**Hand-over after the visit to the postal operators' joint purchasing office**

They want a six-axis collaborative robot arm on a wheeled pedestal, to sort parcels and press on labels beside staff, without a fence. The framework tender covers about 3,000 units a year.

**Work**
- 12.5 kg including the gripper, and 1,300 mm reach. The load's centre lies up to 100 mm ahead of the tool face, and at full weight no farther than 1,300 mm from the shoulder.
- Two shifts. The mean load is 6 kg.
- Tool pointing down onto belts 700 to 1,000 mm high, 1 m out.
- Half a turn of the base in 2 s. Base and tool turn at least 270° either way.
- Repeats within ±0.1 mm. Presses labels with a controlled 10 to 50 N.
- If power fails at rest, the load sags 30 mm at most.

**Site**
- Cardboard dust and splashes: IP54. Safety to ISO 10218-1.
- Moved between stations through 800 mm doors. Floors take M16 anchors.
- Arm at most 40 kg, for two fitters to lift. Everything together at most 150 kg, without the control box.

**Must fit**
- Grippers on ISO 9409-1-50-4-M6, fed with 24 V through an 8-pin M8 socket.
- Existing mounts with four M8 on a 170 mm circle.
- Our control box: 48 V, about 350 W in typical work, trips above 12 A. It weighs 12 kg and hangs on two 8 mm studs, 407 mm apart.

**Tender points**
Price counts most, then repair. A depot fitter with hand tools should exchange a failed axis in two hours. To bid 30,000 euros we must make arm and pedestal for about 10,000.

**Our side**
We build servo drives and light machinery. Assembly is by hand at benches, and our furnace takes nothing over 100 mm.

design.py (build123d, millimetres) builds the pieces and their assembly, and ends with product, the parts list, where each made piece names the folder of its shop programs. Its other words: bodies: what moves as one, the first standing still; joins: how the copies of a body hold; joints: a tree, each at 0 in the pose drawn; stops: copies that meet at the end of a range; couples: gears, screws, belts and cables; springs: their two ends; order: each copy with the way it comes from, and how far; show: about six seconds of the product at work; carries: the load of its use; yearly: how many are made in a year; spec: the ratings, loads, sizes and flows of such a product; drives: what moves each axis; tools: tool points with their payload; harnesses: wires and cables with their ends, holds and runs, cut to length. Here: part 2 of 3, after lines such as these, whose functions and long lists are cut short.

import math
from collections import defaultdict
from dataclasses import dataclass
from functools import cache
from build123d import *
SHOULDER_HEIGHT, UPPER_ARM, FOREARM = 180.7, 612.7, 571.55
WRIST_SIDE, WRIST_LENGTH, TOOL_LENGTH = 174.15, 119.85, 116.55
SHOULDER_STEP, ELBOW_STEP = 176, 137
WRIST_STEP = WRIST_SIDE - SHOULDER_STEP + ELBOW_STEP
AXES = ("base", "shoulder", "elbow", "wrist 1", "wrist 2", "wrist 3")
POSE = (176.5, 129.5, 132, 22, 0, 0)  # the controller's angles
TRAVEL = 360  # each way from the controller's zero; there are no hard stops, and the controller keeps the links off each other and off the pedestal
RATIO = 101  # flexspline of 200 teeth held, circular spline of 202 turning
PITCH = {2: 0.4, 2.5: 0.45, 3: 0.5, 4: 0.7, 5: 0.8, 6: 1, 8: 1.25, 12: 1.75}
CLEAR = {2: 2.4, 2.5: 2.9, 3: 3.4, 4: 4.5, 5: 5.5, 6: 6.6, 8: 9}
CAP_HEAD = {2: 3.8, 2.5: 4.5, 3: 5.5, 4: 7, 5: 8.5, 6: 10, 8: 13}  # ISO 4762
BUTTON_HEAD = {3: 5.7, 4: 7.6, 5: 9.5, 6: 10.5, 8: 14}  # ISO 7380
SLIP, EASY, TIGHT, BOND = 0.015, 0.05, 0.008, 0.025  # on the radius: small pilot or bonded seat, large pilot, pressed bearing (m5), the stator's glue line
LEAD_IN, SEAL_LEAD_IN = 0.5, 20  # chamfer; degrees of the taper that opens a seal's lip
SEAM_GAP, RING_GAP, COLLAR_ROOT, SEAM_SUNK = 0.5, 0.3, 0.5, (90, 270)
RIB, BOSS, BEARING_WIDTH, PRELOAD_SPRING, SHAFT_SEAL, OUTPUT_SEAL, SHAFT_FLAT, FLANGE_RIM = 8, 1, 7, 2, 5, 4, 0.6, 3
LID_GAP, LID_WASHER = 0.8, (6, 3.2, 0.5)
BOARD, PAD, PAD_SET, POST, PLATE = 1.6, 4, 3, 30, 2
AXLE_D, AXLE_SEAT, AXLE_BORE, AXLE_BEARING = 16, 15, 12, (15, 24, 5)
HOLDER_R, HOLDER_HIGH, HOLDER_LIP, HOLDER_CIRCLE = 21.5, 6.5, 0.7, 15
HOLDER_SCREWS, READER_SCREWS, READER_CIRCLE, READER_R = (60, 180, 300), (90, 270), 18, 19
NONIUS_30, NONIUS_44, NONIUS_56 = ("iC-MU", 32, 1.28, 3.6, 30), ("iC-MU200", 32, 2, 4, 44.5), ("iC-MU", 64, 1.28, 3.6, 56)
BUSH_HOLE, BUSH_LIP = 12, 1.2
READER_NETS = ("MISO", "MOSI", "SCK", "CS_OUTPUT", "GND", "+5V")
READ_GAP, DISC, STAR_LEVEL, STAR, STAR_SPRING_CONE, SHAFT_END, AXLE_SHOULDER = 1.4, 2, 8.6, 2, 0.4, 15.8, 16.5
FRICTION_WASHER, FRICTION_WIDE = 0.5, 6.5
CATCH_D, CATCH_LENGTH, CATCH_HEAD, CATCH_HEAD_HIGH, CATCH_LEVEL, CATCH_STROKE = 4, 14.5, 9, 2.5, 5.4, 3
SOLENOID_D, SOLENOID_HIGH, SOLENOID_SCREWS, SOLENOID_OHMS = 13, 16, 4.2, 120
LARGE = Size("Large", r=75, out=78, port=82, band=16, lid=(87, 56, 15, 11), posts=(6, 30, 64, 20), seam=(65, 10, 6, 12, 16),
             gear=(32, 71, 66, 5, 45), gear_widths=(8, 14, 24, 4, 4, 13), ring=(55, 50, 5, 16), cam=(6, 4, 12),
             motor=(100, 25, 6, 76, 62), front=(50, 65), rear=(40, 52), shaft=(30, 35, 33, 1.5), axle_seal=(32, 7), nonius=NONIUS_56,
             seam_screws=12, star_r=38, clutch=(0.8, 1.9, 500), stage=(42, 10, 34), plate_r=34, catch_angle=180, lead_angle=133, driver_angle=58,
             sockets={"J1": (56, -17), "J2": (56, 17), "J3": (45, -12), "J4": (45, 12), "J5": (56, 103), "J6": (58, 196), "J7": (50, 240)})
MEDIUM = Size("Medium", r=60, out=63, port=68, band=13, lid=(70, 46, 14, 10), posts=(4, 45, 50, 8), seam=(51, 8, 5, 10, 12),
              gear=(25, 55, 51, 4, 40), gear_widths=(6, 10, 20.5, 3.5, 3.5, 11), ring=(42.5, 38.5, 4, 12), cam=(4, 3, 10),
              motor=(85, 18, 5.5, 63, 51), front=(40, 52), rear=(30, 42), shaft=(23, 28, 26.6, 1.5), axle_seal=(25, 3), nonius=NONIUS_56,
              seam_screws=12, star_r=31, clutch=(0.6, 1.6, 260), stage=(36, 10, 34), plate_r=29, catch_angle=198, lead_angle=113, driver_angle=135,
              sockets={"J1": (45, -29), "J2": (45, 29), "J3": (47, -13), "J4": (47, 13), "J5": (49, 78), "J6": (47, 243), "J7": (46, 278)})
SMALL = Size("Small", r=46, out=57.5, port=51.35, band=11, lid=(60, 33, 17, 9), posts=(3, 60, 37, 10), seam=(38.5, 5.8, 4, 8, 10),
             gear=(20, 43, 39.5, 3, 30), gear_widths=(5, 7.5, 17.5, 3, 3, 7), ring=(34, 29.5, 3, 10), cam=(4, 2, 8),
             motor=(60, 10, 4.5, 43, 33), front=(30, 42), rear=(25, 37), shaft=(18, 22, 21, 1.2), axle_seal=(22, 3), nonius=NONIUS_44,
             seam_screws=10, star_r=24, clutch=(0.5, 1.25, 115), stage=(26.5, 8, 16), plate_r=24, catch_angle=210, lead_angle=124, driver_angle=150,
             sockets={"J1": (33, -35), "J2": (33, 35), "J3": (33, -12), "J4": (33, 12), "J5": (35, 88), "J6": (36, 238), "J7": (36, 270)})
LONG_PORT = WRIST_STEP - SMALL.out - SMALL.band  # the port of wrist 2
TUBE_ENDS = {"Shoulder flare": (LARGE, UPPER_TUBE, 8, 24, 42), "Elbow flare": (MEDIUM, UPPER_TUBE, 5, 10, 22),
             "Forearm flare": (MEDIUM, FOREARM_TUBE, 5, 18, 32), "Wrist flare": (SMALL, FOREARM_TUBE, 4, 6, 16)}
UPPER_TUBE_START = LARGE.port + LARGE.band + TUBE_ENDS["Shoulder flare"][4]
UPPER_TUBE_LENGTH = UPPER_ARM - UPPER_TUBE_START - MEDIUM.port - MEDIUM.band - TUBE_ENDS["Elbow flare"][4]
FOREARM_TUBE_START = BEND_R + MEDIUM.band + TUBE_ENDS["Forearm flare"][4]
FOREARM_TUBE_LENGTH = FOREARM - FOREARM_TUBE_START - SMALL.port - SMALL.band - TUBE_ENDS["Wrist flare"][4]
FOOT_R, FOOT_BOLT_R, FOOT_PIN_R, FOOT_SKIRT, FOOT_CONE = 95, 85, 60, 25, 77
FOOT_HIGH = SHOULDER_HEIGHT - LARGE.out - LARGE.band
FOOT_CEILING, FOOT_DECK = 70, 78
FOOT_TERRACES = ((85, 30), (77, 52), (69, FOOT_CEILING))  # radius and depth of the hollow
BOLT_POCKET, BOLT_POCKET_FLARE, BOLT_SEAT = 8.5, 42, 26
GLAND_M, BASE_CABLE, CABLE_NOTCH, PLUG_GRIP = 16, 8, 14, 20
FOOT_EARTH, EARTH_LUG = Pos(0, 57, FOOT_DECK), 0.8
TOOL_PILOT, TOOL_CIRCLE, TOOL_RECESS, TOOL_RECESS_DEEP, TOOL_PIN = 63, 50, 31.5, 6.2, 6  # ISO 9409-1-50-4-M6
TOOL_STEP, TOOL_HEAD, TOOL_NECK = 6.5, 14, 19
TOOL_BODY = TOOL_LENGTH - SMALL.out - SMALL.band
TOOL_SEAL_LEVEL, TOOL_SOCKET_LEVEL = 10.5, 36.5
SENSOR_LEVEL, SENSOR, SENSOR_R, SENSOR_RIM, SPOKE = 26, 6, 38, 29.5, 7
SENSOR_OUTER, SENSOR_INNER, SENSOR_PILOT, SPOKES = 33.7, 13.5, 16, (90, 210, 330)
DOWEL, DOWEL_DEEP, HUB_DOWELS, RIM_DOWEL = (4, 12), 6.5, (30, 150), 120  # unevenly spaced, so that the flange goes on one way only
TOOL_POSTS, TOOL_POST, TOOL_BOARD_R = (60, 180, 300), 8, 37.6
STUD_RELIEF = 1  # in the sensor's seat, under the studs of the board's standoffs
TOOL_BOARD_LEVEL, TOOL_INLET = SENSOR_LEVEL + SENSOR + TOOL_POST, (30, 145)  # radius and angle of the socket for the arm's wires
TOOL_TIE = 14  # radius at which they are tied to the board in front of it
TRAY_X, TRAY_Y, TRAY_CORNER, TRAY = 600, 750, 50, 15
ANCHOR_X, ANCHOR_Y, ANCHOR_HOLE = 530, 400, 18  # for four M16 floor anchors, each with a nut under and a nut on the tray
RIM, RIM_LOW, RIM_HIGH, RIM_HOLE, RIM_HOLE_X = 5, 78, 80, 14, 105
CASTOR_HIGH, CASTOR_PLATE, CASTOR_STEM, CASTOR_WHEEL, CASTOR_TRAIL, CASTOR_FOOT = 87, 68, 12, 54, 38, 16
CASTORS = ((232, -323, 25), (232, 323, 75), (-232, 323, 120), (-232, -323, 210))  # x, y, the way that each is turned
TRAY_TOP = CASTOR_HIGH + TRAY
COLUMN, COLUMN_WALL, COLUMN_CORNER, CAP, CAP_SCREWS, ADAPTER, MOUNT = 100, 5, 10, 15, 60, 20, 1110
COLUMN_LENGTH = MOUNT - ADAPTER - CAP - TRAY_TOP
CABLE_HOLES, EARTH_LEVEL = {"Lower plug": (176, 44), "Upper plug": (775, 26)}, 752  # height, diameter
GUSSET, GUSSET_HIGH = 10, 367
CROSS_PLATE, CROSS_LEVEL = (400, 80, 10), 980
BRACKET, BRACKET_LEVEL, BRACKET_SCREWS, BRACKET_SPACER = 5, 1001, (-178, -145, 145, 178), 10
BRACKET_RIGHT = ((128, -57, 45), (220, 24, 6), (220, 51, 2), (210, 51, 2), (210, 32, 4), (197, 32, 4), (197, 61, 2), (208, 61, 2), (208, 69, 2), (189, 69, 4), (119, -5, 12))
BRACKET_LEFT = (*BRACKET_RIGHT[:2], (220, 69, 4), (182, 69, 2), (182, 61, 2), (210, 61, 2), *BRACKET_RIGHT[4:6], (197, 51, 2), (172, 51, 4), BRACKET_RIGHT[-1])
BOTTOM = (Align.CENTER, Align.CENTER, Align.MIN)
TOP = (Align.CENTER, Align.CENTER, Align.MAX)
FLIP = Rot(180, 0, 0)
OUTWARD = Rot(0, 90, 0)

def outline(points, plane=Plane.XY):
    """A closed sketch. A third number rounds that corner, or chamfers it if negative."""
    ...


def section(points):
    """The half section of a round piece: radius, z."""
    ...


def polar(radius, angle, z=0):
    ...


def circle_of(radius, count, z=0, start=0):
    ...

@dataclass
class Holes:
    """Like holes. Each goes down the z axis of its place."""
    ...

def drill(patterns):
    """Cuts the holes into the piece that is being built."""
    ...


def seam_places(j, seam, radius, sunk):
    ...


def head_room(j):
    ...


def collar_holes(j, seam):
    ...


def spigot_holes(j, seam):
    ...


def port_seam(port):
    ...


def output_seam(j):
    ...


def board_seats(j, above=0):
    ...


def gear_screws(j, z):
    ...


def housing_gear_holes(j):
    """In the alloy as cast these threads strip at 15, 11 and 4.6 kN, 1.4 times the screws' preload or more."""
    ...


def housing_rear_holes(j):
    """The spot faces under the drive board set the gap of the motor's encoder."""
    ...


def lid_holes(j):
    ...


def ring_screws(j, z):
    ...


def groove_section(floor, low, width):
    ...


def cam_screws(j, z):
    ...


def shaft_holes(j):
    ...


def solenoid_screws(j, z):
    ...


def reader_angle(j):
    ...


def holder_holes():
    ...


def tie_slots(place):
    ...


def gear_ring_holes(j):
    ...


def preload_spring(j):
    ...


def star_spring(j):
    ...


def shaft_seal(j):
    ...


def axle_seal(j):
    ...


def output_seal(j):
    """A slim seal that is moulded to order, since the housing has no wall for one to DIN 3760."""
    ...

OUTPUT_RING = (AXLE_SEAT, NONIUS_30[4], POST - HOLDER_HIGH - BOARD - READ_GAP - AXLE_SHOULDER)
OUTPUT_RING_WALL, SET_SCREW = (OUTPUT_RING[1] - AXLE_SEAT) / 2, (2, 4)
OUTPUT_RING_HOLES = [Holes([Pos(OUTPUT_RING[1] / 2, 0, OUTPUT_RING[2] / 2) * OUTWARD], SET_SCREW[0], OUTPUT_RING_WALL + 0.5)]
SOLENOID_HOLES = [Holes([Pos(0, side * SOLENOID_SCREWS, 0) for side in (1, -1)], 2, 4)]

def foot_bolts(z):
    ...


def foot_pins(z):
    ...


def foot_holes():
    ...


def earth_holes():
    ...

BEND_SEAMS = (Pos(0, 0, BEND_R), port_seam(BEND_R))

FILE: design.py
# ================================================================ tool flange
def tool_housing_section():
    j, top, recess = SMALL, TOOL_BODY + SMALL.band - SEAM_GAP, TOOL_PILOT / 2 + 0.2
    return [(recess, TOOL_STEP, -LEAD_IN), (j.r, TOOL_STEP, -2.5), (j.r, TOOL_BODY), (j.collar, TOOL_BODY), (j.collar, top), (j.spigot, top, -LEAD_IN), (j.spigot, SENSOR_LEVEL + 5), (SENSOR_R, SENSOR_LEVEL + 4),
            (SENSOR_R, SENSOR_LEVEL), (SENSOR_RIM, SENSOR_LEVEL), (SENSOR_RIM, TOOL_HEAD + 6), (TOOL_NECK + 1, TOOL_HEAD + 6), (TOOL_NECK + 1, TOOL_HEAD + 0.5), (recess, TOOL_HEAD + 0.5)]


TOOL_SOCKET = Pos(SMALL.r - 1, 0, TOOL_SOCKET_LEVEL) * OUTWARD


def hub_dowels(z):
    return [polar(SENSOR_INNER, a, z) for a in HUB_DOWELS]


def rim_dowel(z):
    return [polar(SENSOR_OUTER, RIM_DOWEL, z)]


def tool_housing_holes():
    return [Holes(circle_of(SENSOR_OUTER, 6, SENSOR_LEVEL, 30), 4, 7.5, "tap"), Holes(rim_dowel(SENSOR_LEVEL), DOWEL[0] - 0.02, DOWEL_DEEP, "ream"),
            Holes([polar(SENSOR_OUTER, a, SENSOR_LEVEL) for a in TOOL_POSTS], CLEAR[3], STUD_RELIEF)]


def tool_socket_holes():
    return [Holes([TOOL_SOCKET * Pos(0, 0, 1)], 12, 1, "flat"), Holes([TOOL_SOCKET], 8, 8.5, "tap through", pitch=0.5)]


def make_tool_housing():
    with BuildPart() as housing:
        revolve(section(tool_housing_section()), Axis.Z)
        drill(tool_housing_holes() + tool_socket_holes() + collar_holes(SMALL, Pos(0, 0, TOOL_BODY)))
    return housing.part


def tool_flange_section():
    pilot = SENSOR_PILOT / 2 - SLIP
    return [(0, TOOL_RECESS_DEEP), (TOOL_RECESS / 2, TOOL_RECESS_DEEP), (TOOL_RECESS / 2, 0, -0.8), (TOOL_PILOT / 2, 0, -0.8), (TOOL_PILOT / 2, TOOL_HEAD, -0.8), (TOOL_NECK, TOOL_HEAD, 0.8),
            (TOOL_NECK, SENSOR_LEVEL, -LEAD_IN), (pilot, SENSOR_LEVEL), (pilot, SENSOR_LEVEL + 3, -LEAD_IN), (0, SENSOR_LEVEL + 3)]


TOOL_GROOVE = (TOOL_PILOT / 2 - 1, TOOL_SEAL_LEVEL - 1, 2)


def tool_face_holes():
    return [Holes([p * FLIP for p in circle_of(TOOL_CIRCLE / 2, 4, 0, 45)], 6, 8, "tap", sink=7.5), Holes([Pos(TOOL_CIRCLE / 2, 0, 0) * FLIP], TOOL_PIN, TOOL_RECESS_DEEP, "ream")]


def tool_neck_holes():
    return [Holes(circle_of(SENSOR_INNER, 6, SENSOR_LEVEL), 4, 11.5, "tap"), Holes(hub_dowels(SENSOR_LEVEL), DOWEL[0] - 0.02, DOWEL_DEEP, "ream")]


def make_tool_flange():
    with BuildPart() as flange:
        revolve(section(tool_flange_section()), Axis.Z)
        revolve(groove_section(*TOOL_GROOVE), Axis.Z, mode=Mode.SUBTRACT)
        drill(tool_face_holes() + tool_neck_holes())
    return flange.part


def sensor_section():
    return [(SENSOR_PILOT / 2, 0, -LEAD_IN), (SENSOR_R - EASY, 0, -LEAD_IN), (SENSOR_R - EASY, SENSOR, -0.3), (SENSOR_PILOT / 2, SENSOR, -0.3)]


def sensor_windows():
    with BuildSketch() as windows:
        Circle(SENSOR_RIM)
        Circle(TOOL_NECK, mode=Mode.SUBTRACT)
        with Locations(*[polar(SENSOR_RIM - 5, a) for a in SPOKES]):
            Rectangle(20, SPOKE, mode=Mode.SUBTRACT)
        fillet([v for v in windows.vertices() if abs(v.Y) > 0.1], 3.5)
    return windows.sketch


def sensor_holes():
    return [Holes(circle_of(SENSOR_OUTER, 6, SENSOR, 30) + circle_of(SENSOR_INNER, 6, SENSOR), CLEAR[4], SENSOR + 1), Holes([polar(SENSOR_OUTER, a, SENSOR) for a in TOOL_POSTS], 3, SENSOR + 1.5, "tap through"),
            Holes(hub_dowels(SENSOR) + rim_dowel(SENSOR), DOWEL[0] + 0.02, SENSOR + 0.5, "ream")]


def make_sensor_body():
    """Hub and ring joined by three spokes that carry the strain gauges"""
    with BuildPart() as body:
        revolve(section(sensor_section()), Axis.Z)
        extrude(sensor_windows(), SENSOR, mode=Mode.SUBTRACT)
        drill(sensor_holes())
    return body.part


def gauge_nets(k):
    """Two bridges a spoke: bending out of the disc's plane, and in it."""
    return "+3V3", f"OUT{k}_P", f"OUT{k}_N", f"IN{k}_P", f"IN{k}_N", "GND"


def make_tool_board():
    with BuildPart() as board:
        with BuildSketch():
            Circle(TOOL_BOARD_R)
            with Locations(*[polar(TOOL_BOARD_R, a) for a in SPOKES]):  # ways for the gauges' leads
                RectangleRounded(28, 7, 1.5, mode=Mode.SUBTRACT)
            with Locations((TOOL_BOARD_R, 0)):  # and for the socket's
                RectangleRounded(36, 10, 1.5, mode=Mode.SUBTRACT)
            add(tie_slots(polar(TOOL_TIE, TOOL_INLET[1])), mode=Mode.SUBTRACT)
            with Locations(*[polar(SENSOR_OUTER, a) for a in TOOL_POSTS]):
                Circle(1.6, mode=Mode.SUBTRACT)
        extrude(amount=BOARD)
    return board.part


def make_tool_socket():
    with BuildPart() as socket:
        revolve(section([(0, -7), (4, -7, -0.3), (4, 0), (5.5, 0), (5.5, 5, -0.8), (4.2, 5), (4.2, 6.5), (0, 6.5)]), Axis.Z)
        drill([Holes(circle_of(2, 7, 6.5) + [Pos(0, 0, 6.5)], 0.8, 4)])
    return socket.part


def make_o_ring(bore, cord):
    with BuildPart() as ring:
        Torus((bore + cord) / 2, cord / 2)
    return ring.part


# ================================================================ pedestal
def tray_holes():
    return [Holes([Pos(x, y, TRAY) for x, y, _ in CASTORS], CASTOR_STEM, TRAY + 4, "tap through")]


def make_tray():
    with BuildPart() as tray:
        with BuildSketch():
            RectangleRounded(TRAY_X - 2 * RIM, TRAY_Y - 2 * RIM, TRAY_CORNER - RIM + 0.5)
            Circle(25, mode=Mode.SUBTRACT)  # vents the column
            with GridLocations(ANCHOR_X, ANCHOR_Y, 2, 2):
                Circle(ANCHOR_HOLE / 2, mode=Mode.SUBTRACT)
        extrude(amount=TRAY)
        drill(tray_holes())
    return tray.part


def make_rim_half():
    with BuildPart() as rim:
        with BuildSketch():
            RectangleRounded(TRAY_X, TRAY_Y, TRAY_CORNER)
            RectangleRounded(TRAY_X - 2 * RIM, TRAY_Y - 2 * RIM, TRAY_CORNER - RIM, mode=Mode.SUBTRACT)
            Rectangle(TRAY_X, TRAY_Y, align=(Align.CENTER, Align.MIN), mode=Mode.SUBTRACT)
        extrude(amount=RIM_HIGH / 2, both=True)
        with Locations(Pos(RIM_HOLE_X, -TRAY_Y / 2, 0) * Rot(90, 0, 0)):
            Hole(RIM_HOLE / 2, RIM)
    return rim.part


def column_front(level):
    return Pos(0, -COLUMN / 2, level - TRAY_TOP) * Rot(90, 0, 0)


def column_holes():
    return [Holes([column_front(EARTH_LEVEL)], 5, COLUMN_WALL + 2.5, "tap through")]


def make_column():
    with BuildPart() as column:
        with BuildSketch():
            RectangleRounded(COLUMN, COLUMN, COLUMN_CORNER)
            RectangleRounded(COLUMN - 2 * COLUMN_WALL, COLUMN - 2 * COLUMN_WALL, COLUMN_CORNER - COLUMN_WALL, mode=Mode.SUBTRACT)
        extrude(amount=COLUMN_LENGTH)
        drill(column_holes() + [Holes([column_front(level)], d, COLUMN_WALL) for level, d in CABLE_HOLES.values()])
    return column.part


def make_gusset():
    reach = TRAY_X / 2 - RIM - COLUMN / 2
    with BuildPart() as gusset:
        extrude(outline([(0, 0), (reach, 0), (reach, RIM_LOW + RIM_HIGH - TRAY_TOP - 2), (4, GUSSET_HIGH), (0, GUSSET_HIGH)]), GUSSET)
    return gusset.part


def cap_screws(z):
    return [Pos(a * CAP_SCREWS / 2, b * CAP_SCREWS / 2, z) for a in (1, -1) for b in (1, -1)]


def cap_holes():
    return [Holes(cap_screws(CAP) + circle_of(CAP_SCREWS / 2, 4, CAP), 8, CAP + 3, "tap through")]


def make_column_cap():
    with BuildPart() as cap:
        with BuildSketch():
            RectangleRounded(COLUMN, COLUMN, COLUMN_CORNER)
        extrude(amount=CAP)
        drill(cap_holes())
    return cap.part


def adapter_section():
    return [(0, 0), (FOOT_R, 0, -1), (FOOT_R, ADAPTER, -0.8), (0, ADAPTER)]


def adapter_screws(z):
    return cap_screws(z) + circle_of(CAP_SCREWS / 2, 4, z)


def adapter_holes():
    return [Holes(adapter_screws(ADAPTER), 15, 9, "flat"), Holes(adapter_screws(ADAPTER), CLEAR[8], ADAPTER + 1),
            Holes(foot_bolts(ADAPTER), 8, ADAPTER + 3, "tap through"), Holes(foot_pins(ADAPTER), 8, 12, "ream")]


def make_adapter_plate():
    with BuildPart() as plate:
        revolve(section(adapter_section()), Axis.Z)
        drill(adapter_holes())
    return plate.part


def cross_plate_holes():
    return [Holes([Pos(x, BRACKET_LEVEL - CROSS_LEVEL, CROSS_PLATE[2]) for x in BRACKET_SCREWS], 8, CROSS_PLATE[2] + 3, "tap through")]


def make_cross_plate():
    with BuildPart() as plate:
        with BuildSketch() as flat:
            Rectangle(*CROSS_PLATE[:2])
            chamfer(flat.vertices(), 8)
        extrude(amount=CROSS_PLATE[2])
        drill(cross_plate_holes())
    return plate.part


def make_hook_bracket():
    with BuildPart() as bracket:
        extrude(outline([*BRACKET_RIGHT, *[(-x, y, r) for x, y, r in BRACKET_LEFT[::-1]]]), BRACKET)
        with Locations(*[(x, 0, BRACKET) for x in BRACKET_SCREWS]):
            Hole(CLEAR[8] / 2)
    return bracket.part


def make_hole_plug(hole):
    r = hole / 2
    with BuildPart() as plug:
        revolve(section([(0, 2), (0, 0), (r - 1.4, 0), (r - 1.4, -10), (r - 0.5, -10), (r + 0.4, -COLUMN_WALL - 0.6), (r - 0.1, -COLUMN_WALL), (r - 0.1, 0), (r + 3, 0), (r + 3, 2, 1.5)]), Axis.Z)
        with Locations(*circle_of(r, 6, -0.8)):
            Box(6, 3, 10, align=TOP, mode=Mode.SUBTRACT)
    return plug.part


def make_castor_plate():
    with BuildPart() as plate:
        with BuildSketch(Plane.XY.offset(CASTOR_HIGH)):
            RegularPolygon(CASTOR_PLATE / 2, 6, major_radius=False)
        extrude(amount=-5)
        with Locations((0, 0, CASTOR_HIGH)):
            Cylinder(CASTOR_STEM / 2, TRAY - 1, align=BOTTOM)
        revolve(section([(0, 82), (0, 68), (14, 68), (14, 72), (10, 72), (10, 77.05), (30, 77.05), (30, 82)]), Axis.Z)  # the swivel
    return plate.part


def make_castor_body():
    axle = (-CASTOR_TRAIL, CASTOR_WHEEL / 2)
    with BuildPart() as body:
        with BuildSketch(Plane.XY.offset(20)):
            with Locations((CASTOR_FOOT / 2, 0)):
                SlotCenterToCenter(CASTOR_FOOT, 64)
        extrude(amount=57)
        fillet(body.edges().group_by(Axis.Z)[-1], 4)
        extrude(section([(-10, 74), (-34, 70, 12), (-54, 14, 11), (-18, 14, 8), (-10, 24)]), 20, both=True)  # the cheeks
        with BuildSketch(Plane.XZ), Locations(axle):  # and their round pads
            Circle(19)
        extrude(amount=23, both=True)
        with BuildSketch(Plane.XZ):
            with Locations(axle):
                Circle(CASTOR_WHEEL / 2 + 2)
                Circle(4, mode=Mode.SUBTRACT)
        extrude(amount=13, both=True, mode=Mode.SUBTRACT)
        with BuildSketch(Plane.XZ):  # window of the ratchet
            with Locations((CASTOR_FOOT + 22, 55)):
                SlotOverall(70, 20)
        extrude(amount=40, both=True, mode=Mode.SUBTRACT)
        with Locations((CASTOR_FOOT, 0, 45)):
            Cylinder(24, 20, align=BOTTOM, mode=Mode.SUBTRACT)
            Cylinder(6, 30, align=TOP, mode=Mode.SUBTRACT)
        rivet = [Pos(axle[0], 0, axle[1]) * Rot(side, 0, 0) * Pos(0, 0, 24) for side in (90, -90)]
        with Locations(rivet[0]):
            Cylinder(4, 48, align=TOP)
        drill([Holes(rivet, 4.5, 3)])
        revolve(section([(0, 78), (0, 67.9), (14.1, 67.9), (14.1, 72.05), (10.05, 72.05), (10.05, 78)]), Axis.Z, mode=Mode.SUBTRACT)
    return body.part


def make_castor_wheel():
    with BuildPart() as wheel:
        revolve(section([(4.05, -12.7), (CASTOR_WHEEL / 2, -12.7, 4), (CASTOR_WHEEL / 2, 12.7, 4), (4.05, 12.7)]), Axis.Z)
    return wheel.part


def make_castor_foot():
    with BuildPart() as foot:
        revolve(section([(0, 0), (24, 0, 2), (24, 14, 5), (6, 19), (6, 45), (22, 45), (22, 53), (6, 53), (6, 57), (22, 57), (22, 63), (0, 63)]), Axis.Z)
    return foot.part


def make_castor_lever():
    with BuildPart() as lever:
        with BuildSketch(Plane.XY.offset(53)):
            Circle(23)
            with Locations((34, 0)):
                SlotCenterToCenter(60, 13)
            Circle(6, mode=Mode.SUBTRACT)
        extrude(amount=4)
        with Locations((35, 0, 55)):  # the case of the pawl
            Box(14, 15, 10)
        with Locations((65, 0, 59)):
            Cylinder(3.5, 20, align=TOP)
        fillet(lever.edges().group_by(Axis.Z)[0], 2.5)
    return lever.part


# ================================================================ cable fittings and screws
def make_gland():
    with BuildPart() as gland:
        revolve(section([(0, -6), (GLAND_M / 2, -6, -0.6), (GLAND_M / 2, 0), (7.5, 0), (7.5, 15), (8.5, 15), (8.5, 21, 3.5), (0, 21)]), Axis.Z)
        for low, high in ((0, 5), (8, 8)):
            with BuildSketch(Plane.XY.offset(low)):
                RegularPolygon(9, 6, major_radius=False)
            extrude(amount=high)
        Hole(BASE_CABLE / 2)
    return gland.part


def make_rim_grommet():
    wall = FOOT_R - FOOT_TERRACES[0][0]
    with BuildPart() as grommet:
        Box(CABLE_NOTCH, CABLE_NOTCH + 0.2, wall + 1, align=TOP)
        Box(CABLE_NOTCH, CABLE_NOTCH + 4, 1.5, align=BOTTOM)
        with Locations((0, 0, -wall - 0.6)):  # lip behind the wall
            Box(CABLE_NOTCH, CABLE_NOTCH + 4, 2, align=TOP)
        Cone(CABLE_NOTCH / 2 - 0.2, BASE_CABLE / 2 + 1, 6, align=BOTTOM)
        Hole(BASE_CABLE / 2)
    return grommet.part


def make_arm_plug():
    with BuildPart() as plug:
        revolve(section([(BASE_CABLE / 2, 0), (BASE_CABLE / 2, -PLUG_GRIP), (0, -PLUG_GRIP), (0, -58), (11.5, -58), (11.5, -68), (14, -68, -1), (14, -46, -1), (12, -46), (12, -42), (13, -42), (13, -16, -2), (9, -16), (9, 0, -2)]), Axis.Z)
        with Locations(*circle_of(14.6, 12, -48)):  # grip of the coupling nut
            Cylinder(1.3, 18, align=TOP, mode=Mode.SUBTRACT)
    return plug.part


def key_socket(m, top):
    with Locations((0, 0, top)):
        add(hexagon({2: 1.5, 2.5: 2, 3: 2, 4: 2.5, 5: 3, 6: 4, 8: 5}[m], -0.4 * m), mode=Mode.SUBTRACT)


@cache
def hexagon(across, high):
    with BuildPart() as prism:
        with BuildSketch():
            RegularPolygon(across / 2, 6, major_radius=False)
        extrude(amount=high)
    return prism.part

def make_screw(standard, m, length):
    if standard == "ISO4762":
        head = [(m / 2, 0), (CAP_HEAD[m] / 2, 0), (CAP_HEAD[m] / 2, m, -0.08 * m), (0, m)]
    elif standard == "ISO7380":
        r = BUTTON_HEAD[m] / 2
        head = [(m / 2, 0), (r, 0), (r, 0.1 * m), (0.65 * r, 0.55 * m, 0.45 * m), (0, 0.55 * m)]
    else:
        head = [(m / 2, -0.62 * m), (1.12 * m, 0), (0, 0)]
    with BuildPart() as screw:
        revolve(section([(0, -length), (m / 2, -length, -0.1 * m), *head]), Axis.Z)
        key_socket(m, head[-1][1])
    return screw.part


def make_set_screw(m, length):
    with BuildPart() as screw:
        revolve(section([(0, -length), (m / 2, -length, -0.12 * m), (m / 2, 0), (0, 0)]), Axis.Z)
        add(hexagon(0.45 * m, -0.6 * m), mode=Mode.SUBTRACT)
    return screw.part


def make_standoff(length):
    with BuildPart() as standoff:
        add(hexagon(5.5, length))
        Cylinder(1.5, 6, align=TOP)
        drill([Holes([Pos(0, 0, length)], 3, 6)])
    return standoff.part


# ================================================================ where each copy stands
FOOT = Pos(0, 0, MOUNT)
BASE = FOOT * Pos(0, 0, SHOULDER_HEIGHT) * Rot(0, 0, POSE[0])
SHOULDER = BASE * Pos(SHOULDER_STEP, 0, 0) * OUTWARD * Rot(0, 0, POSE[1] - 90)
ELBOW = SHOULDER * Pos(UPPER_ARM, 0, 0) * Rot(0, 0, 180)
BEND = SHOULDER * Pos(UPPER_ARM, 0, -ELBOW_STEP) * Rot(0, 0, POSE[2])
WRIST_1 = BEND * Pos(FOREARM, 0, 0) * Rot(0, 180, 0)
WRIST_2 = WRIST_1 * Pos(0, 0, -WRIST_STEP) * Rot(0, 0, 90 - POSE[3]) * Rot(0, -90, 0)
WRIST_3 = WRIST_2 * Pos(0, 0, -WRIST_LENGTH) * Rot(0, 0, 180 - POSE[4]) * Rot(0, -90, 0)
TOOL = WRIST_3 * Pos(0, 0, -TOOL_LENGTH) * Rot(0, 0, 180 - POSE[5])
LINKS = ("pedestal", "shoulder link", "upper arm", "forearm", "wrist 1 link", "wrist 2 link", "flange")
# axis: size, housing's frame, length of its port, its link, the link on its output, the seam at its output
JOINTS = {"base": (LARGE, BASE, LARGE.port, LINKS[1], LINKS[0], FOOT * Pos(0, 0, FOOT_HIGH)),
          "shoulder": (LARGE, SHOULDER, LARGE.port, LINKS[2], LINKS[1], BASE * port_seam(LARGE.port)),
          "elbow": (MEDIUM, ELBOW, MEDIUM.port, LINKS[2], LINKS[3], BEND * BEND_SEAMS[0]),
          "wrist 1": (SMALL, WRIST_1, SMALL.port, LINKS[3], LINKS[4], WRIST_2 * port_seam(LONG_PORT)),
          "wrist 2": (SMALL, WRIST_2, LONG_PORT, LINKS[4], LINKS[5], WRIST_3 * port_seam(SMALL.port)),
          "wrist 3": (SMALL, WRIST_3, SMALL.port, LINKS[5], LINKS[6], TOOL * Pos(0, 0, TOOL_BODY))}
BUSH_BORE = {LARGE: 5.2, MEDIUM: 4.4, SMALL: 3.7}
ARM_PLUG = Pos(-150, 0, 970)
UP, DOWN, FRONT = [0, 0, 1], [0, 0, -1], [0, -1, 0]

places, bodies, joins, fitted = defaultdict(list), {link: [] for link in LINKS}, [], {}


def put(piece, body, *at):
    """Notes copies of a piece on a body, and gives their names."""
    names = [f"{piece}-{len(places[piece]) + k + 1}" for k in range(len(at))]
    places[piece] += at
    bodies.setdefault(body, []).extend(names)
    return names


def join(first, second, how):
    joins.extend([a, b, how] for a in first for b in second)


def point(frame, x=0, y=0, z=0):
    return [round(v, 4) for v in (frame * Pos(x, y, z)).position]


def way(frame, x=0, y=0, z=1):
    return [round(v, 7) for v in ((frame * Pos(x, y, z)).position - frame.position).normalized()]


def step(copies, source, travel):
    return {"put": copies, "from": source, "travel": travel}


def group(name, steps, source, travel):
    return [{"group": name, "steps": steps}, step(["@" + name], source, travel)]


def driven(piece, body, at, travel=30):
    """Steps for fasteners that each come along their own axis."""
    return [step(put(piece, body, place), way(place), travel) for place in at]


def close_seam(j, seam, body, turning):
    m, length, sunk_length = j.seam[2:]
    steps = driven(f"Countersunk screw M{m}x{sunk_length}", body, seam_places(j, seam, j.collar - 0.35, True))
    steps += driven(f"Button screw M{m}x{length}", body, seam_places(j, seam, j.collar - head_room(j), False))
    rings = [f"{j.name} slide ring", f"{j.name} flat ring"] if turning else [f"{j.name} tube ring"]
    return steps + [{"put": put(ring, body, seam), "in_place": "opened"} for ring in rings]  # only the slide ring is split; the rubber rings are stretched over


def build_joint(axis):
    """Places all that one joint holds, and gives the steps that build it on the bench."""
    j, frame, port, link, output, seam = JOINTS[axis]
    rotor, catch, front, rear, far = f"{axis} rotor", f"{axis} catch", way(frame, z=-1), way(frame), 3.2 * j.r
    turned = seam * output_seam(j).inverse()

    def own(piece, body, z=0):
        return put(f"{j.name} {piece}", body, (turned if body == output else frame) * Pos(0, 0, z))

    housing = put("Wrist 2 housing" if port == LONG_PORT else f"{j.name} housing", link, frame)
    stator = own("stator", link, j.z_stack)
    windings = put(f"{j.name} end winding", link, frame * Pos(0, 0, j.z_shoulder), frame * Pos(0, 0, j.z_stack) * FLIP)
    join(stator, housing, "glue")
    steps = [{"put": housing}, step(stator + windings, front, far), step(own("preload spring", link, j.z_rear + BEARING_WIDTH), front, far)]

    shaft, magnets = own("motor shaft", rotor), own("rotor", rotor, j.z_stack)
    front_bearing = own("front bearing inner ring", rotor, j.z_seat - BEARING_WIDTH) + own("front bearing outer ring", link, j.z_seat - BEARING_WIDTH)
    rear_bearing = own("rear bearing inner ring", rotor, j.z_rear) + own("rear bearing outer ring", link, j.z_rear)
    join(magnets, shaft, "glue")
    bore_seal = put(f"{j.name} axle seal", rotor, frame * Pos(0, 0, j.z_axle_seal) * FLIP)  # shuts the gear's grease out of the hollow shaft
    join(front_bearing[:1] + rear_bearing[:1] + bore_seal, shaft, "press")
    steps += group(rotor, [{"put": shaft}, step(magnets, rear, far), step(front_bearing, front, far), step(rear_bearing, rear, far), step(bore_seal, front, 20)], front, far)

    shield, inner_seal = own("bearing shield", link), put(f"{j.name} shaft seal", link, frame * Pos(0, 0, j.z_seat - BEARING_WIDTH - 1.5) * FLIP)
    join(inner_seal, shield, "press")
    join(front_bearing[1:], shield, "glue")  # fast on both rings, it takes the wave generator's thrust either way
    steps += group(f"{axis} shield", [{"put": shield}, step(inner_seal, front, 20)], front, far)

    flexspline, spline, cam = own("flexspline", link), own("circular spline", output), own("wave generator", rotor)
    steps += [step(own("roller bearing outer ring", link) + flexspline + spline + cam, front, far),
              step(put(f"Cap screw M{j.gear[3]}x{j.gear[4]}", link, *[frame * p * FLIP for p in gear_screws(j, j.z_case)]), front, far),
              step(put(f"Cap screw M{j.cam[1]}x{j.cam[2]}", rotor, *[frame * p * FLIP for p in cam_screws(j, j.z_case - j.cam[0])]), front, far)]

    flange, axle, outer_seal = own("output flange", output), own("cable axle", output), own("output seal", link, -j.out + LEAD_IN)
    join(axle, flange, "glue")
    join(outer_seal, housing, "press")
    steps += [step(outer_seal, front, 40), *group(f"{axis} output", [{"put": flange}, step(axle, rear, 20)], front, far),
              step(put(f"Cap screw M{j.ring[2]}x{j.ring[3]}", output, *[turned * p * FLIP for p in ring_screws(j, j.z_face)]), front, far)]

    pad = put("Thermal pad {}x{}".format(*j.stage[1:]), link, frame * polar(j.stage_r, j.sockets["J5"][1], j.z_board - PAD))
    board, disc = own("drive board", link, j.z_board), own("motor encoder ring", rotor, j.z_parts + READ_GAP)
    brake = frame * polar(j.catch_r, j.catch_angle)
    spring, pin = put("Catch spring", link, brake * Pos(0, 0, j.z_guide)), put("Brake catch", catch, brake * Pos(0, 0, j.z_parts + CATCH_LEVEL))
    star, washer, clip = own("brake star", f"{axis} star", j.z_parts + STAR_LEVEL), own("star spring", rotor, j.z_parts + STAR_LEVEL + STAR + FRICTION_WASHER), own("circlip", rotor, j.z_clip)
    under_star, over_star = (own("friction washer", rotor, j.z_parts + STAR_LEVEL + z) for z in (-FRICTION_WASHER, STAR))
    join(pad, housing, "glue")  # self-adhesive
    join(clip, shaft, "snap")
    steps += [step(copies, rear, far) for copies in (pad, board, put(f"Standoff M3x{POST}", link, *[frame * p for p in board_seats(j, BOARD)]),
                                                     disc, spring, pin, under_star, star, over_star, washer, clip)]

    hub = frame * polar(0, 165, j.z_parts + AXLE_SHOULDER + OUTPUT_RING[2]) * FLIP  # its screw looks over the low side of the rim
    steps.append(step(put("Output encoder ring", output, hub), rear, far))
    steps += driven("Set screw M{}x{}".format(*SET_SCREW), output, [hub * OUTPUT_RING_HOLES[0].places[0] * Pos(0, 0, SET_SCREW[1] - OUTPUT_RING_WALL - SLIP)], 10)
    under = frame * polar(0, reader_angle(j), j.z_plate - HOLDER_HIGH)
    seat = under * Pos(0, 0, HOLDER_HIGH - HOLDER_LIP - AXLE_BEARING[2])
    plate, holder, reader = own("slotted plate", link, j.z_plate), put("Bearing holder", link, under), put("Encoder board", link, under * FLIP)
    bearing = put("Axle bearing outer ring", link, seat) + put("Axle bearing inner ring", output, seat)
    solenoid = put("Brake solenoid", link, brake * Pos(0, 0, j.z_plate)) + put("Solenoid plunger", catch, brake * Pos(0, 0, j.z_plate))
    join(bearing[:1], holder, "glue")
    steps += group(f"{axis} top plate", [
        {"put": holder}, step(bearing, front, 20), step(reader, front, 20),
        step(put("Cap screw M2.5x6", link, *[under * polar(READER_CIRCLE, a, -BOARD) * FLIP for a in READER_SCREWS]), front, 20), step(plate, rear, 20),
        step(put("Cap screw M2.5x6", link, *[under * polar(HOLDER_CIRCLE, a, HOLDER_HIGH + PLATE) for a in HOLDER_SCREWS]), rear, 20), step(solenoid, front, 30),
        step(put("Cap screw M2x5", link, *[frame * p for p in solenoid_screws(j, j.z_plate + PLATE)]), rear, 20)], rear, far)
    posts = put(f"Standoff M3x{j.posts[3]}", link, *[frame * polar(j.post_r, a, j.z_plate + PLATE) for a in j.post_angles])
    fitted[axis] = {name: copies[0] for name, copies in dict(housing=housing, stator=stator, winding=windings, magnets=magnets, cam=cam, spline=spline, flange=flange, board=board, reader=reader,
                                                             plate=plate, solenoid=solenoid, plunger=solenoid[1:], spring=spring, star=star, washer=over_star, post=posts).items()}
    return [{"group": f"{axis} joint", "steps": steps + [step(posts, rear, far)]}]


def fit_bush(axis):
    """The split bush closes round the wires once they are threaded."""
    j, frame, _, link, _, _ = JOINTS[axis]
    bush = put(f"Cable bush {BUSH_BORE[j]}", link, frame * Pos(0, 0, j.z_plate + PLATE))
    join(bush, [fitted[axis]["plate"]], "snap")
    fitted[axis]["bush"] = bush[0]
    return step(bush, way(frame), 30)


def close_joint(axis):
    j, frame, _, link, _, _ = JOINTS[axis]
    wells = [frame * p for p in lid_holes(j)[0].places]
    return [step(copies, way(frame), 70) for copies in (put(f"{j.name} lid gasket", link, frame * j.rim_frame), put(f"{j.name} lid", link, frame), put("Sealing washer", link, *wells),
                                                        put("Button screw M3x6", link, *[well * Pos(0, 0, LID_WASHER[2]) for well in wells]))]


def build_tube(name, link, frame, ends, start, length):
    first, last = (TUBE_ENDS[end][0].band + TUBE_ENDS[end][4] for end in ends)
    tube = put(name, link, frame * port_seam(start))
    near, far = put(ends[0], link, frame * port_seam(start - first)), put(ends[1], link, frame * port_seam(start + length + last) * FLIP)
    join(near + far, tube, "weld")  # laser welded all round with filler wire and brushed; then both spigots and their threads are cut in one fixture
    along = way(frame, 1, 0, 0)
    return group(name.lower(), [{"put": near}, step(tube, along, 20), step(far, along, 20)], along, 40)


def build_pedestal():
    link = LINKS[0]
    tray, column = put("Tray", link, Pos(0, 0, CASTOR_HIGH)), put("Column", link, Pos(0, 0, TRAY_TOP))
    rims = put("Rim half", link, *[Pos(0, 0, RIM_LOW + RIM_HIGH / 2) * turn for turn in (Location(), FLIP)])
    gussets = put("Gusset", link, *[Rot(0, 0, a) * Pos(COLUMN / 2, GUSSET / 2, TRAY_TOP) * Rot(90, 0, 0) for a in (0, 180)])
    cap = put("Column cap", link, Pos(0, 0, TRAY_TOP + COLUMN_LENGTH))
    cross = put("Cross plate", link, Pos(0, -COLUMN / 2, CROSS_LEVEL) * Rot(90, 0, 0))
    join(column + rims + gussets, tray, "weld")  # MIG fillets
    join(gussets + cap + cross, column, "weld")
    join(gussets, rims, "weld")
    join(rims[:1], rims[1:], "weld")
    steps = [{"put": tray}, step(rims[:1], FRONT, 400), step(rims[1:], [0, 1, 0], 400), step(column, UP, 100), step(gussets, UP, 1000), step(cap, UP, 30), step(cross, FRONT, 30)]
    for k, (x, y, turn) in enumerate(CASTORS, 1):
        swivel = Pos(x, y, 0) * Rot(0, 0, turn)
        castor = put("Castor plate", link, Pos(x, y, 0)) + [put(f"Castor {part}", f"castor {k}", swivel * Pos(shift, 0, 0))[0] for part, shift in (("body", 0), ("foot", CASTOR_FOOT), ("lever", CASTOR_FOOT))]
        steps.append(step(castor + put("Castor wheel", f"wheel {k}", swivel * Pos(-CASTOR_TRAIL, 0, CASTOR_WHEEL / 2) * Rot(90, 0, 0)), DOWN, 40))
    face = Pos(0, -COLUMN / 2 - CROSS_PLATE[2], BRACKET_LEVEL) * Rot(90, 0, 0)
    steps += [step(put("Bracket spacer", link, *[face * Pos(x, 0, 0) for x in BRACKET_SCREWS]), FRONT, 30), step(put("Hook bracket", link, face * Pos(0, 0, BRACKET_SPACER)), FRONT, 30),
              step(put("Button screw M8x25", link, *[face * Pos(x, 0, BRACKET_SPACER + BRACKET) for x in BRACKET_SCREWS]), FRONT, 50),
              step(put("Button screw M5x6", link, Pos(0, 0, TRAY_TOP) * column_front(EARTH_LEVEL)), FRONT, 20)]
    for name, (level, _) in CABLE_HOLES.items():
        plug = put(name, link, Pos(0, 0, TRAY_TOP) * column_front(level))
        join(plug, column, "snap")
        steps.append(step(plug, FRONT, 50))
    adapter, pins = put("Adapter plate", link, Pos(0, 0, MOUNT - ADAPTER)), put("Foot pin", link, *foot_pins(MOUNT - 12))
    join(pins, adapter, "press")
    return steps + [step(adapter, UP, 30), step(put("Cap screw M8x25", link, *adapter_screws(MOUNT - 9)), UP, 40), step(pins, UP, 30)]


def build_foot():
    link = LINKS[0]
    foot, grommet = put("Foot", link, FOOT), put("Rim grommet", link, FOOT * Pos(-FOOT_R, 0, CABLE_NOTCH / 2) * Rot(0, -90, 0))
    steps = group("foot", [{"put": foot}, step(put("Cable gland", link, FOOT * Pos(0, 0, FOOT_CEILING) * FLIP), DOWN, 90), step(grommet, DOWN, 20)], UP, 30)
    steps += driven("Button screw M4x6", link, [FOOT * FOOT_EARTH * Pos(0, 0, EARTH_LUG)])
    return steps + [step(put("Button screw M8x45", link, *foot_bolts(MOUNT + BOLT_SEAT)), UP, 130), step(put("Arm plug", link, ARM_PLUG), [-1, 0, 0], 80)]


def build_tool():
    link, back, front, top = LINKS[6], way(TOOL), way(TOOL, z=-1), SENSOR_LEVEL + SENSOR
    sensor, gauges = put("Sensor body", link, TOOL * Pos(0, 0, SENSOR_LEVEL)), put("Strain gauge", link, *[TOOL * polar(SENSOR_RIM - 4.5, a, top) for a in SPOKES])
    join(gauges, sensor, "glue")
    housing, flange = put("Tool housing", link, TOOL), put("Tool flange", link, TOOL)
    rim_pin, hub_pins = (put("Sensor dowel", link, *[TOOL * p for p in dowels(SENSOR_LEVEL - DOWEL_DEEP)]) for dowels in (rim_dowel, hub_dowels))
    join(rim_pin, housing, "press")
    join(hub_pins, flange, "press")
    steps = [{"put": housing}, step(rim_pin, back, 50)]
    steps += group("force sensor", [{"put": sensor}, step(gauges, back, 10)], back, 50)
    steps.append(step(put("Cap screw M4x12", link, *[TOOL * p for p in circle_of(SENSOR_OUTER, 6, top, 30)]), back, 50))
    steps += driven("Tool socket", link, [TOOL * TOOL_SOCKET])  # its leads lie over the sensor
    steps += group("tool face", [{"put": flange}, step(hub_pins, back, 20), step(put("Flange seal", link, TOOL * Pos(0, 0, TOOL_SEAL_LEVEL)), back, 30)], front, 40)
    steps += [step(copies, back, 50) for copies in (put("Cap screw M4x16", link, *[TOOL * p for p in circle_of(SENSOR_INNER, 6, top)]),
                                                    put(f"Standoff M3x{TOOL_POST}", link, *[TOOL * polar(SENSOR_OUTER, a, top) for a in TOOL_POSTS]),
                                                    put("Tool board", link, TOOL * Pos(0, 0, TOOL_BOARD_LEVEL)),
                                                    put("Button screw M3x6", link, *[TOOL * polar(SENSOR_OUTER, a, TOOL_BOARD_LEVEL + BOARD) for a in TOOL_POSTS]))]
    return group("tool end", steps, front, 40)


def by_output(axis):
    """The joint comes with its spigot into the collar that is there."""
    j, _, _, _, output, seam = JOINTS[axis]
    return build_joint(axis) + [step([f"@{axis} joint"], way(seam), 40)] + close_seam(j, seam, output, True)


def by_port(axis, turning):
    """The joint comes with its collar over the spigot that is there."""
    j, frame, port, link, _, _ = JOINTS[axis]
    return build_joint(axis) + [step([f"@{axis} joint"], way(frame, -1, 0, 0), 40)] + close_seam(j, frame * port_seam(port), link, turning)


# Screws and standoffs go in with thread locker, all but those of the lids and the earth; it is not listed as a join
order = build_pedestal() + build_foot() + by_output("base") + by_output("shoulder")
order += build_tube("Upper tube", LINKS[2], SHOULDER, ("Shoulder flare", "Elbow flare"), UPPER_TUBE_START, UPPER_TUBE_LENGTH)
order += close_seam(LARGE, SHOULDER * port_seam(LARGE.port), LINKS[2], False) + by_port("elbow", False)
order += [step(put("Elbow bend", LINKS[3], BEND), way(BEND, z=-1), 40)] + close_seam(MEDIUM, BEND * BEND_SEAMS[0], LINKS[3], True)
order += build_tube("Forearm tube", LINKS[3], BEND, ("Forearm flare", "Wrist flare"), FOREARM_TUBE_START, FOREARM_TUBE_LENGTH)
order += close_seam(MEDIUM, BEND * BEND_SEAMS[1], LINKS[3], False) + by_port("wrist 1", False) + by_port("wrist 2", True) + by_port("wrist 3", True)
order += build_tool() + close_seam(SMALL, JOINTS["wrist 3"][5], LINKS[6], True)
order += [fit_bush(axis) for axis in AXES] + [each for axis in AXES for each in close_joint(axis)]


def copies(name, piece):
    return [place * piece for place in places[name]]


# ================================================================ the list of pieces
GREY, BLUE, WHITE, BRIGHT, RUBBER = "#6e6c6a paint", "#7dbbe3 plastic", "#e9e7df paint", "anodised aluminium", "black rubber"
# rated torque (the most that gear and motor bear on average), the controller's peak torque, speed; the motor's torque and peak torque
RATINGS = {LARGE: (280, 330, 120, 4, 11), MEDIUM: (140, 150, 180, 1.9, 5.3), SMALL: (37, 56, 180, 0.5, 1.4)}
AMPS = {LARGE: (15, 18), MEDIUM: (11, 12), SMALL: (3, 5)}  # at the joint's rated and peak torque, with a quarter lost in the gear
FUSES = {MEDIUM: 8, SMALL: 4}  # amps, on the drive board, for the 48 V that goes on to the next joint
GRAMS = {LARGE: (1020, 1190, 260, 330, 400, 105, 200, 54), MEDIUM: (500, 530, 130, 150, 228, 78, 155, 55), SMALL: (240, 290, 70, 80, 68, 28, 54, 40)}
BEARINGS = {(25, 37): ("BEARING 6805", 22), (30, 42): ("thin section bearing 30 x 42 x 7, radial, 2.9 kN", 25),
            (40, 52): ("thin section bearing 40 x 52 x 7, radial, 3.4 kN", 32), (50, 65): ("thin section bearing 50 x 65 x 7, radial, 6.1 kN", 51)}
STANDARDS = {"Cap": "ISO4762", "Button": "ISO7380", "Countersunk": "ISO10642", "Set": "ISO4026"}


def threads(patterns):
    return [{"male": False, "d": h.d, "pitch": h.lead, "from": point(p), "to": point(p, z=-h.depth)} for h in patterns for p in h.places]


def made(name, material, finish, holes=(), **more):
    tapped = threads([h for h in holes if "tap" in h.kind])
    return {name: {"folder": name.lower().replace(" ", "_"), "material": material, "finish": finish, **({"threads": tapped} if tapped else {}), **more}}


def bought(name, sold_as, material, finish, grams, **more):
    return {name: {"bought": sold_as, "material": material, "finish": finish, "grams": grams, **more}}


def nonius_ring(bore, nonius):
    _, pairs, pole, _, outside = nonius
    return f"magnetic nonius encoder ring {bore} x {outside}, {pairs} and {pairs - 1} pole pairs, poles {pole} wide, on a steel hub"


def joint_pieces(j):
    n, grams = j.name, GRAMS[j]
    gear = f"strain wave reducer, hat unit {j.gear[0]} with crossed roller bearing, high torque, {RATIO} to 1, outer ring {2 * j.gear_r}"  # the ring of size 20 is made to order, 4 under the catalogue's
    motor = f"frameless torque motor {j.motor[0]} x {j.stack}, bore {j.motor[4]}, {RATINGS[j][3]} N m, peak {RATINGS[j][4]} N m, 48 V winding for {RATINGS[j][2] * RATIO // 6} rpm"
    pieces = (made(f"{n} housing", HOUSING_ALLOY, GREY, housing_gear_holes(j) + housing_rear_holes(j)) | made(f"{n} lid", "PC-ABS", BLUE) | made(f"{n} lid gasket", "foam", RUBBER)
              | made(f"{n} flat ring", "rubber NBR", RUBBER) | made(f"{n} tube ring", "rubber NBR", RUBBER) | made(f"{n} slide ring", "PTFE", "white plastic", flexible=True)
              | made(f"{n} output flange", "aluminium 6061-T6", "aluminium", spigot_holes(j, output_seam(j))) | made(f"{n} bearing shield", "aluminium 6061-T6", "aluminium")
              | made(f"{n} motor shaft", "steel C45", "bright steel", shaft_holes(j)) | made(f"{n} cable axle", "steel C45", "bright steel") | made(f"{n} friction washer", "phosphor bronze", "bronze")
              | made(f"{n} brake star", "steel C45", "blackened steel") | made(f"{n} slotted plate", "aluminium 5052-H32", "aluminium") | made(f"{n} drive board", "FR4", "green"))
    for part, weight in zip(("roller bearing outer ring", "circular spline", "flexspline", "wave generator"), grams):
        pieces |= bought(f"{n} {part}", gear, "alloy steel", "bright steel", weight, **({"threads": threads(gear_ring_holes(j))} if part == "circular spline" else {}))
    pieces |= (bought(f"{n} stator", motor, "laminated silicon steel", "steel", grams[4]) | bought(f"{n} end winding", motor, "copper, potted", "copper", grams[5])
               | bought(f"{n} rotor", motor, "steel ring with neodymium magnets", "nickel", grams[6]))
    for where, size in (("front", j.front), ("rear", j.rear)):
        for ring, share in (("inner", 0.4), ("outer", 0.6)):
            pieces |= bought(f"{n} {where} bearing {ring} ring", BEARINGS[size][0], "bearing steel", "ground steel", round(share * BEARINGS[size][1]))
    pieces |= bought(f"{n} preload spring", "wave spring washer {:g} x {:g} x {:g}, 75 N".format(*preload_spring(j)), "spring steel", "bright steel", round(j.rear[1] / 25, 1), flexible=True)
    pieces |= bought(f"{n} star spring", "disc spring {:g} x {:g} x {:g}, free height {:g}, {} N".format(*star_spring(j)[:2], *j.clutch), "spring steel", "bright steel", round(5 * j.clutch[0], 1), flexible=True)
    for part, size in (("shaft seal", shaft_seal(j)), ("axle seal", axle_seal(j)), ("output seal", output_seal(j))):
        pieces |= bought(f"{n} {part}", "rotary shaft seal {:g} x {:g} x {:g}, nbr".format(*size), "rubber NBR", RUBBER, round(size[1] / 12))
    return (pieces | bought(f"{n} circlip", f"shaft circlip DIN 471 {j.shaft[1]} x {j.shaft[3]}, groove {j.shaft[2]} x {j.shaft[3] + 0.1:g}", "spring steel", "blackened steel", round(j.shaft[1] ** 2 / 300, 1), flexible=True)
            | bought(f"{n} motor encoder ring", nonius_ring(j.shaft[1], j.nonius) + " with a flat", "steel", "blackened steel", grams[7])
            | bought("Thermal pad {}x{}".format(*j.stage[1:]), "soft thermal gap pad {} x {} x {}, 6 W/mK".format(*j.stage[1:], PAD), "silicone", "grey rubber", round(j.stage[1] * j.stage[2] / 80, 1))
            | bought(f"Cable bush {BUSH_BORE[j]}", f"split rubber cable bush for a {BUSH_HOLE} mm hole, bore {BUSH_BORE[j]}", "rubber", RUBBER, 0.5))


HOUSING_ALLOY = "aluminium A356"
CASTOR = f"levelling castor with ratchet, wheel {CASTOR_WHEEL} x 25, stem M{CASTOR_STEM}, 250 kg"
SOLENOID = f"tubular push solenoid {SOLENOID_D} x {SOLENOID_HIGH}, 12 V 1.2 W, {SOLENOID_OHMS} ohm, stroke {CATCH_STROKE}, starts with 1 N on a pulse of four times its voltage, holds 2.5 N"
pieces = joint_pieces(LARGE) | joint_pieces(MEDIUM) | joint_pieces(SMALL)
pieces |= made("Wrist 2 housing", HOUSING_ALLOY, GREY, housing_gear_holes(SMALL) + housing_rear_holes(SMALL)) | made("Elbow bend", HOUSING_ALLOY, GREY)
for name, holes in (("Foot", foot_holes() + earth_holes()), ("Upper tube", ()), ("Forearm tube", ()), ("Tool housing", tool_housing_holes() + tool_socket_holes()), ("Tool flange", tool_face_holes() + tool_neck_holes()),
                    ("Adapter plate", adapter_holes()), *[(end, spigot_holes(TUBE_ENDS[end][0], Location())) for end in TUBE_ENDS]):
    pieces |= made(name, "aluminium 6061-T6", BRIGHT, holes)
for name, holes in (("Tray", tray_holes()), ("Rim half", ()), ("Column", column_holes()), ("Gusset", ()), ("Column cap", cap_holes()), ("Cross plate", cross_plate_holes())):
    pieces |= made(name, "mild steel S235", WHITE, holes)
pieces |= (made("Hook bracket", "structural steel S355", "#2b2c2f paint") | made("Sensor body", "aluminium 7075-T6", "aluminium", sensor_holes()) | made("Bearing holder", "aluminium 6061-T6", "aluminium", holder_holes())
           | made("Brake catch", "alloy steel 42CrMo4", "blackened steel") | made("Catch spring", "stainless steel 304", "stainless steel") | made("Encoder board", "FR4", "green") | made("Tool board", "FR4", "green")
           | bought("Brake solenoid", SOLENOID, "steel and copper", "zinc steel", 12, threads=threads(SOLENOID_HOLES)) | bought("Solenoid plunger", SOLENOID, "steel", "bright steel", 1.5)
           | bought("Output encoder ring", nonius_ring(AXLE_SEAT, NONIUS_30), "steel", "blackened steel", 14, threads=threads(OUTPUT_RING_HOLES))
           | bought("Sealing washer", "plastic washer M3, {1} x {0} x {2}, nylon".format(*LID_WASHER), "PA6", "black plastic", 0.02) | bought("Strain gauge", "foil strain gauge, two full bridges, 1000 ohm", "polyimide foil", "#b8741a plastic", 0.1)
           | bought("Tool socket", "circular connector M8 A, 8 pins, panel, front mount, with leads, 30 V, 1.5 A", "brass", "nickel-plated", 6, threads=[{"male": True, "d": 8, "pitch": 0.5, "from": [0, 0, 0], "to": [0, 0, -7]}])
           | bought("Cable gland", "brass cable gland M16 x 1.5, cable 5 to 9 mm, IP68", "brass", "nickel-plated", 26, threads=[{"male": True, "d": GLAND_M, "pitch": 1.5, "from": [0, 0, 0], "to": [0, 0, -6]}])
           | bought("Rim grommet", f"slide-in rubber grommet {CABLE_NOTCH} x {CABLE_NOTCH}, cable {BASE_CABLE}", "rubber", RUBBER, 3) | bought("Arm plug", "circular cable plug M23, 9 pins, straight, 8 A a pin", "brass", "nickel-plated", 120)
           | bought("Bracket spacer", f"aluminium spacer 16 x 8.4 x {BRACKET_SPACER}", "aluminium", "aluminium", 4)
           | bought("Castor plate", CASTOR, "steel", "zinc steel", 260, threads=[{"male": True, "d": CASTOR_STEM, "pitch": PITCH[CASTOR_STEM], "from": [0, 0, CASTOR_HIGH], "to": [0, 0, TRAY_TOP - 1]}])
           | bought("Castor body", CASTOR, "aluminium", "#d5d5d2 paint", 330) | bought("Castor wheel", CASTOR, "PA6", "black plastic", 65)
           | bought("Castor foot", CASTOR, "steel with a rubber pad", "black plastic", 130) | bought("Castor lever", CASTOR, "steel", "zinc steel", 55))
pieces |= {"Axle bearing inner ring": {"bought": "BEARING 6802"}, "Axle bearing outer ring": {"bought": "BEARING 6802"}, "Foot pin": {"bought": "ISO2338 8x20"},
           "Sensor dowel": {"bought": "ISO2338 {}x{}".format(*DOWEL)}, "Flange seal": {"bought": "ORING 61x1.5"}}
for name, (_, hole) in CABLE_HOLES.items():
    pieces |= bought(name, f"hole plug {hole} mm, flat head {hole + 6}, panel 3 to {COLUMN_WALL}", "pa66", "black plastic", round(hole / 9))
for name in places:
    if " screw M" in name:
        pieces[name] = {"bought": f"{STANDARDS[name.split()[0]]} {name.split()[-1]}", "finish": "blackened steel" if name.startswith(("Cap", "Set")) or name == "Button screw M3x6" else "zinc steel"}
    elif name.startswith("Standoff"):
        high = int(name.partition("x")[2])
        pieces |= bought(name, f"steel hexagon spacer M3 x {high}, stud 6, 5.5 across flats", "steel", "nickel-plated", round(0.22 * high, 1),
                         threads=[{"male": True, "d": 3, "pitch": 0.5, "from": [0, 0, 0], "to": [0, 0, -6]}, *threads([Holes([Pos(0, 0, high)], 3, 6)])])

# ================================================================ what moves
joints, couples, drives, springs, stops = [], [], [], [], []

for k, axis in enumerate(AXES):
    size, frame, _, link, _, _ = JOINTS[axis]
    parts, sense = fitted[axis], 1 if k < 3 else -1
    brake = frame * polar(size.catch_r, size.catch_angle)
    joints += [{"name": axis, "type": "hinge", "on": LINKS[k], "moves": LINKS[k + 1], "at": point(frame), "axis": way(frame, z=sense), "range": [-TRAVEL - POSE[k], TRAVEL - POSE[k]]},
               {"name": f"{axis} rotor", "type": "hinge", "on": link, "moves": f"{axis} rotor", "at": point(frame), "axis": way(frame, z=sense)},
               # the star is held by friction, so that it slips when the catch stops it at speed
               {"name": f"{axis} clutch", "type": "hinge", "on": f"{axis} rotor", "moves": f"{axis} star", "at": point(frame, z=size.z_parts + STAR_LEVEL), "axis": way(frame), "holds_by": [parts["washer"], parts["star"]]},
               {"name": f"{axis} brake", "type": "slide", "on": link, "moves": f"{axis} catch", "at": point(brake, z=size.z_guide), "axis": way(frame), "range": [0, CATCH_STROKE]}]
    couples.append({"follows": f"{axis} rotor", "drive": axis, "ratio": RATIO if link == LINKS[k] else -RATIO, "between": [parts["cam"], parts["spline"]], "unit": True})
    drives.append({"joint": axis, "by": [parts["stator"], parts["magnets"]], "rated": RATINGS[size][0], "peak": RATINGS[size][1], "speed": RATINGS[size][2], "brake": True})
    springs.append({"copy": parts["spring"], "from": [link, point(brake, z=size.z_guide)], "to": [f"{axis} catch", point(brake, z=size.z_parts + CATCH_LEVEL)]})
    stops.append({"joint": f"{axis} brake", "at": CATCH_STROKE, "between": [parts["plunger"], parts["solenoid"]]})
for k, (swivel, wheel) in enumerate(zip(places["Castor body"], places["Castor wheel"]), 1):
    joints += [{"name": f"castor {k}", "type": "hinge", "on": LINKS[0], "moves": f"castor {k}", "at": point(swivel, z=CASTOR_HIGH - 12), "axis": UP},
               {"name": f"wheel {k}", "type": "hinge", "on": f"castor {k}", "moves": f"wheel {k}", "at": point(wheel), "axis": way(wheel)}]


def move_to(angles, seconds):
    return {"move": {axis: angle - drawn for axis, angle, drawn in zip(AXES, angles, POSE)}, "seconds": seconds}


show = [move_to((176.5, 270, 132, -132, -90, 0), 2.4), move_to((176.5, 300, 132, -162, -90, 0), 0.8), move_to((176.5, 270, 132, -132, -90, 0), 0.8),
        move_to((221.5, 245, 75, -50, -90, 180), 1.6), move_to((266.5, 270, 132, -132, -90, 360), 1.6), move_to((266.5, 300, 132, -162, -90, 360), 0.8)]


# ================================================================ wiring
# 48 V comes from the control box, which trips above 12 A. No axis gives its full torque and its full speed at once: the controller slows
# each move to keep within 550 W, so the full payload rises at full reach at about 60 degrees a second. The stop button brakes the arm
# with its motors and then switches the 48 V off: the drives die and all six catches fall in. Only a loss of power lets the stars slip.
# The 48 V runs with the RS-485 pair from the arm plug through every hollow axle, from drive board to drive board and on to the tool board:
#   to base and shoulder 3 x AWG22 (12 A) and to the elbow AWG16 (12 A), behind the box's trip
#   to wrist 1 AWG18 (9 A), behind the 8 A fuse of the elbow's board
#   to wrist 2, wrist 3 and the tool 2 x AWG24 (6 A, the tool's plug 4 A), each behind the 4 A fuse of the board before
# Each drive board makes 5 V, 0.6 A (encoders) and 3.3 V (controller). Its bridge feeds the motor at J5 (18, 12 or 5 A peak). A FET gives the
# brake's 12 V solenoid at J6 the full 48 V (0.4 A) for 0.1 s, then holds it with pulses of a quarter (0.1 A). The board reads the motor's
# ring itself and the encoder board at J7.
# Behind a 1.5 A fuse the tool board makes 24 V, 1 A for the tool socket at J2, and 3.3 V for the six gauge bridges at J3 to J5.
SUPPLY_AMPS = 12
MOTOR_WIRE = {LARGE: 16, MEDIUM: 18, SMALL: 20}
COLOURS = ("white", "brown", "green", "yellow", "grey", "pink", "blue", "red")
# free lengths: motor, brake, encoder; bush to J1 and J3; tie to J2 and J4
LEADS = {LARGE: (70, 32, 36, 84, 86, 54, 44), MEDIUM: (75, 42, 34, 70, 82, 58, 38), SMALL: (70, 26, 24, 60, 70, 53, 33)}


def plug(axis, ref):
    return {"board": fitted[axis]["board"], "ref": ref}


def joint_leads(axis):
    """The three short harnesses under one lid"""
    (j, frame, *_), parts = JOINTS[axis], fitted[axis]

    def at(radius, angle, high):
        return point(frame * polar(radius, angle, j.z_parts + high))

    slot, coil = frame * polar(j.stator_r - 3, j.lead_angle, j.z_shoulder + j.winding - 0.6), frame * polar(j.catch_r, j.catch_angle, j.z_plate - 4) * polar(SOLENOID_D / 2, 70)
    motor = {"on": parts["winding"], "by": "lead", "at": point(slot), "out": way(slot, 2, 0, 3), "row": way(slot, 0, 1, 0), "pitch": 2.5}
    brake = {"on": parts["solenoid"], "by": "lead", "at": point(coil), "out": way(coil, 1, 0, 0), "row": way(coil, 0, 1, 0), "pitch": 1.5}
    sets = (("motor", motor, "J5", [at(j.stator_r + 4.5, j.lead_angle, 3), at(j.stator_r + 4.5, j.lead_angle, 20), at(j.sockets["J5"][0], (j.lead_angle + j.sockets["J5"][1]) / 2, 29)],
             [(f"PHASE_{phase}", f"AWG{MOTOR_WIRE[j]} {colour} silicone", AMPS[j][0]) for phase, colour in zip("UVW", ("red", "white", "black"))]),
            ("brake", brake, "J6", [at(*j.sockets["J6"], 17)], [("+48V", "AWG28 red silicone", 0.1), ("BRAKE", "AWG28 blue silicone", 0.1)]),
            ("encoder", {"board": parts["reader"], "ref": "J1"}, "J7", [at(*j.sockets["J7"], 11)], [(net, f"AWG30 {colour} silicone", 0.06) for net, colour in zip(READER_NETS, COLOURS)]))
    return [{"name": f"{axis} {name} leads".capitalize(), "after": parts["reader" if name == "encoder" else "post"],
             "ends": {name: end, "drive": plug(axis, ref) | {"after": parts["post"], "fitted_in_place": name == "motor"}}, "runs": [[name, length, *points, "drive"]],
             "wires": [[net, f"{name}.{k}", f"drive.{k}", wire, amps] for k, (net, wire, amps) in enumerate(wires, 1)]} for (name, end, ref, points, wires), length in zip(sets, LEADS[j])]
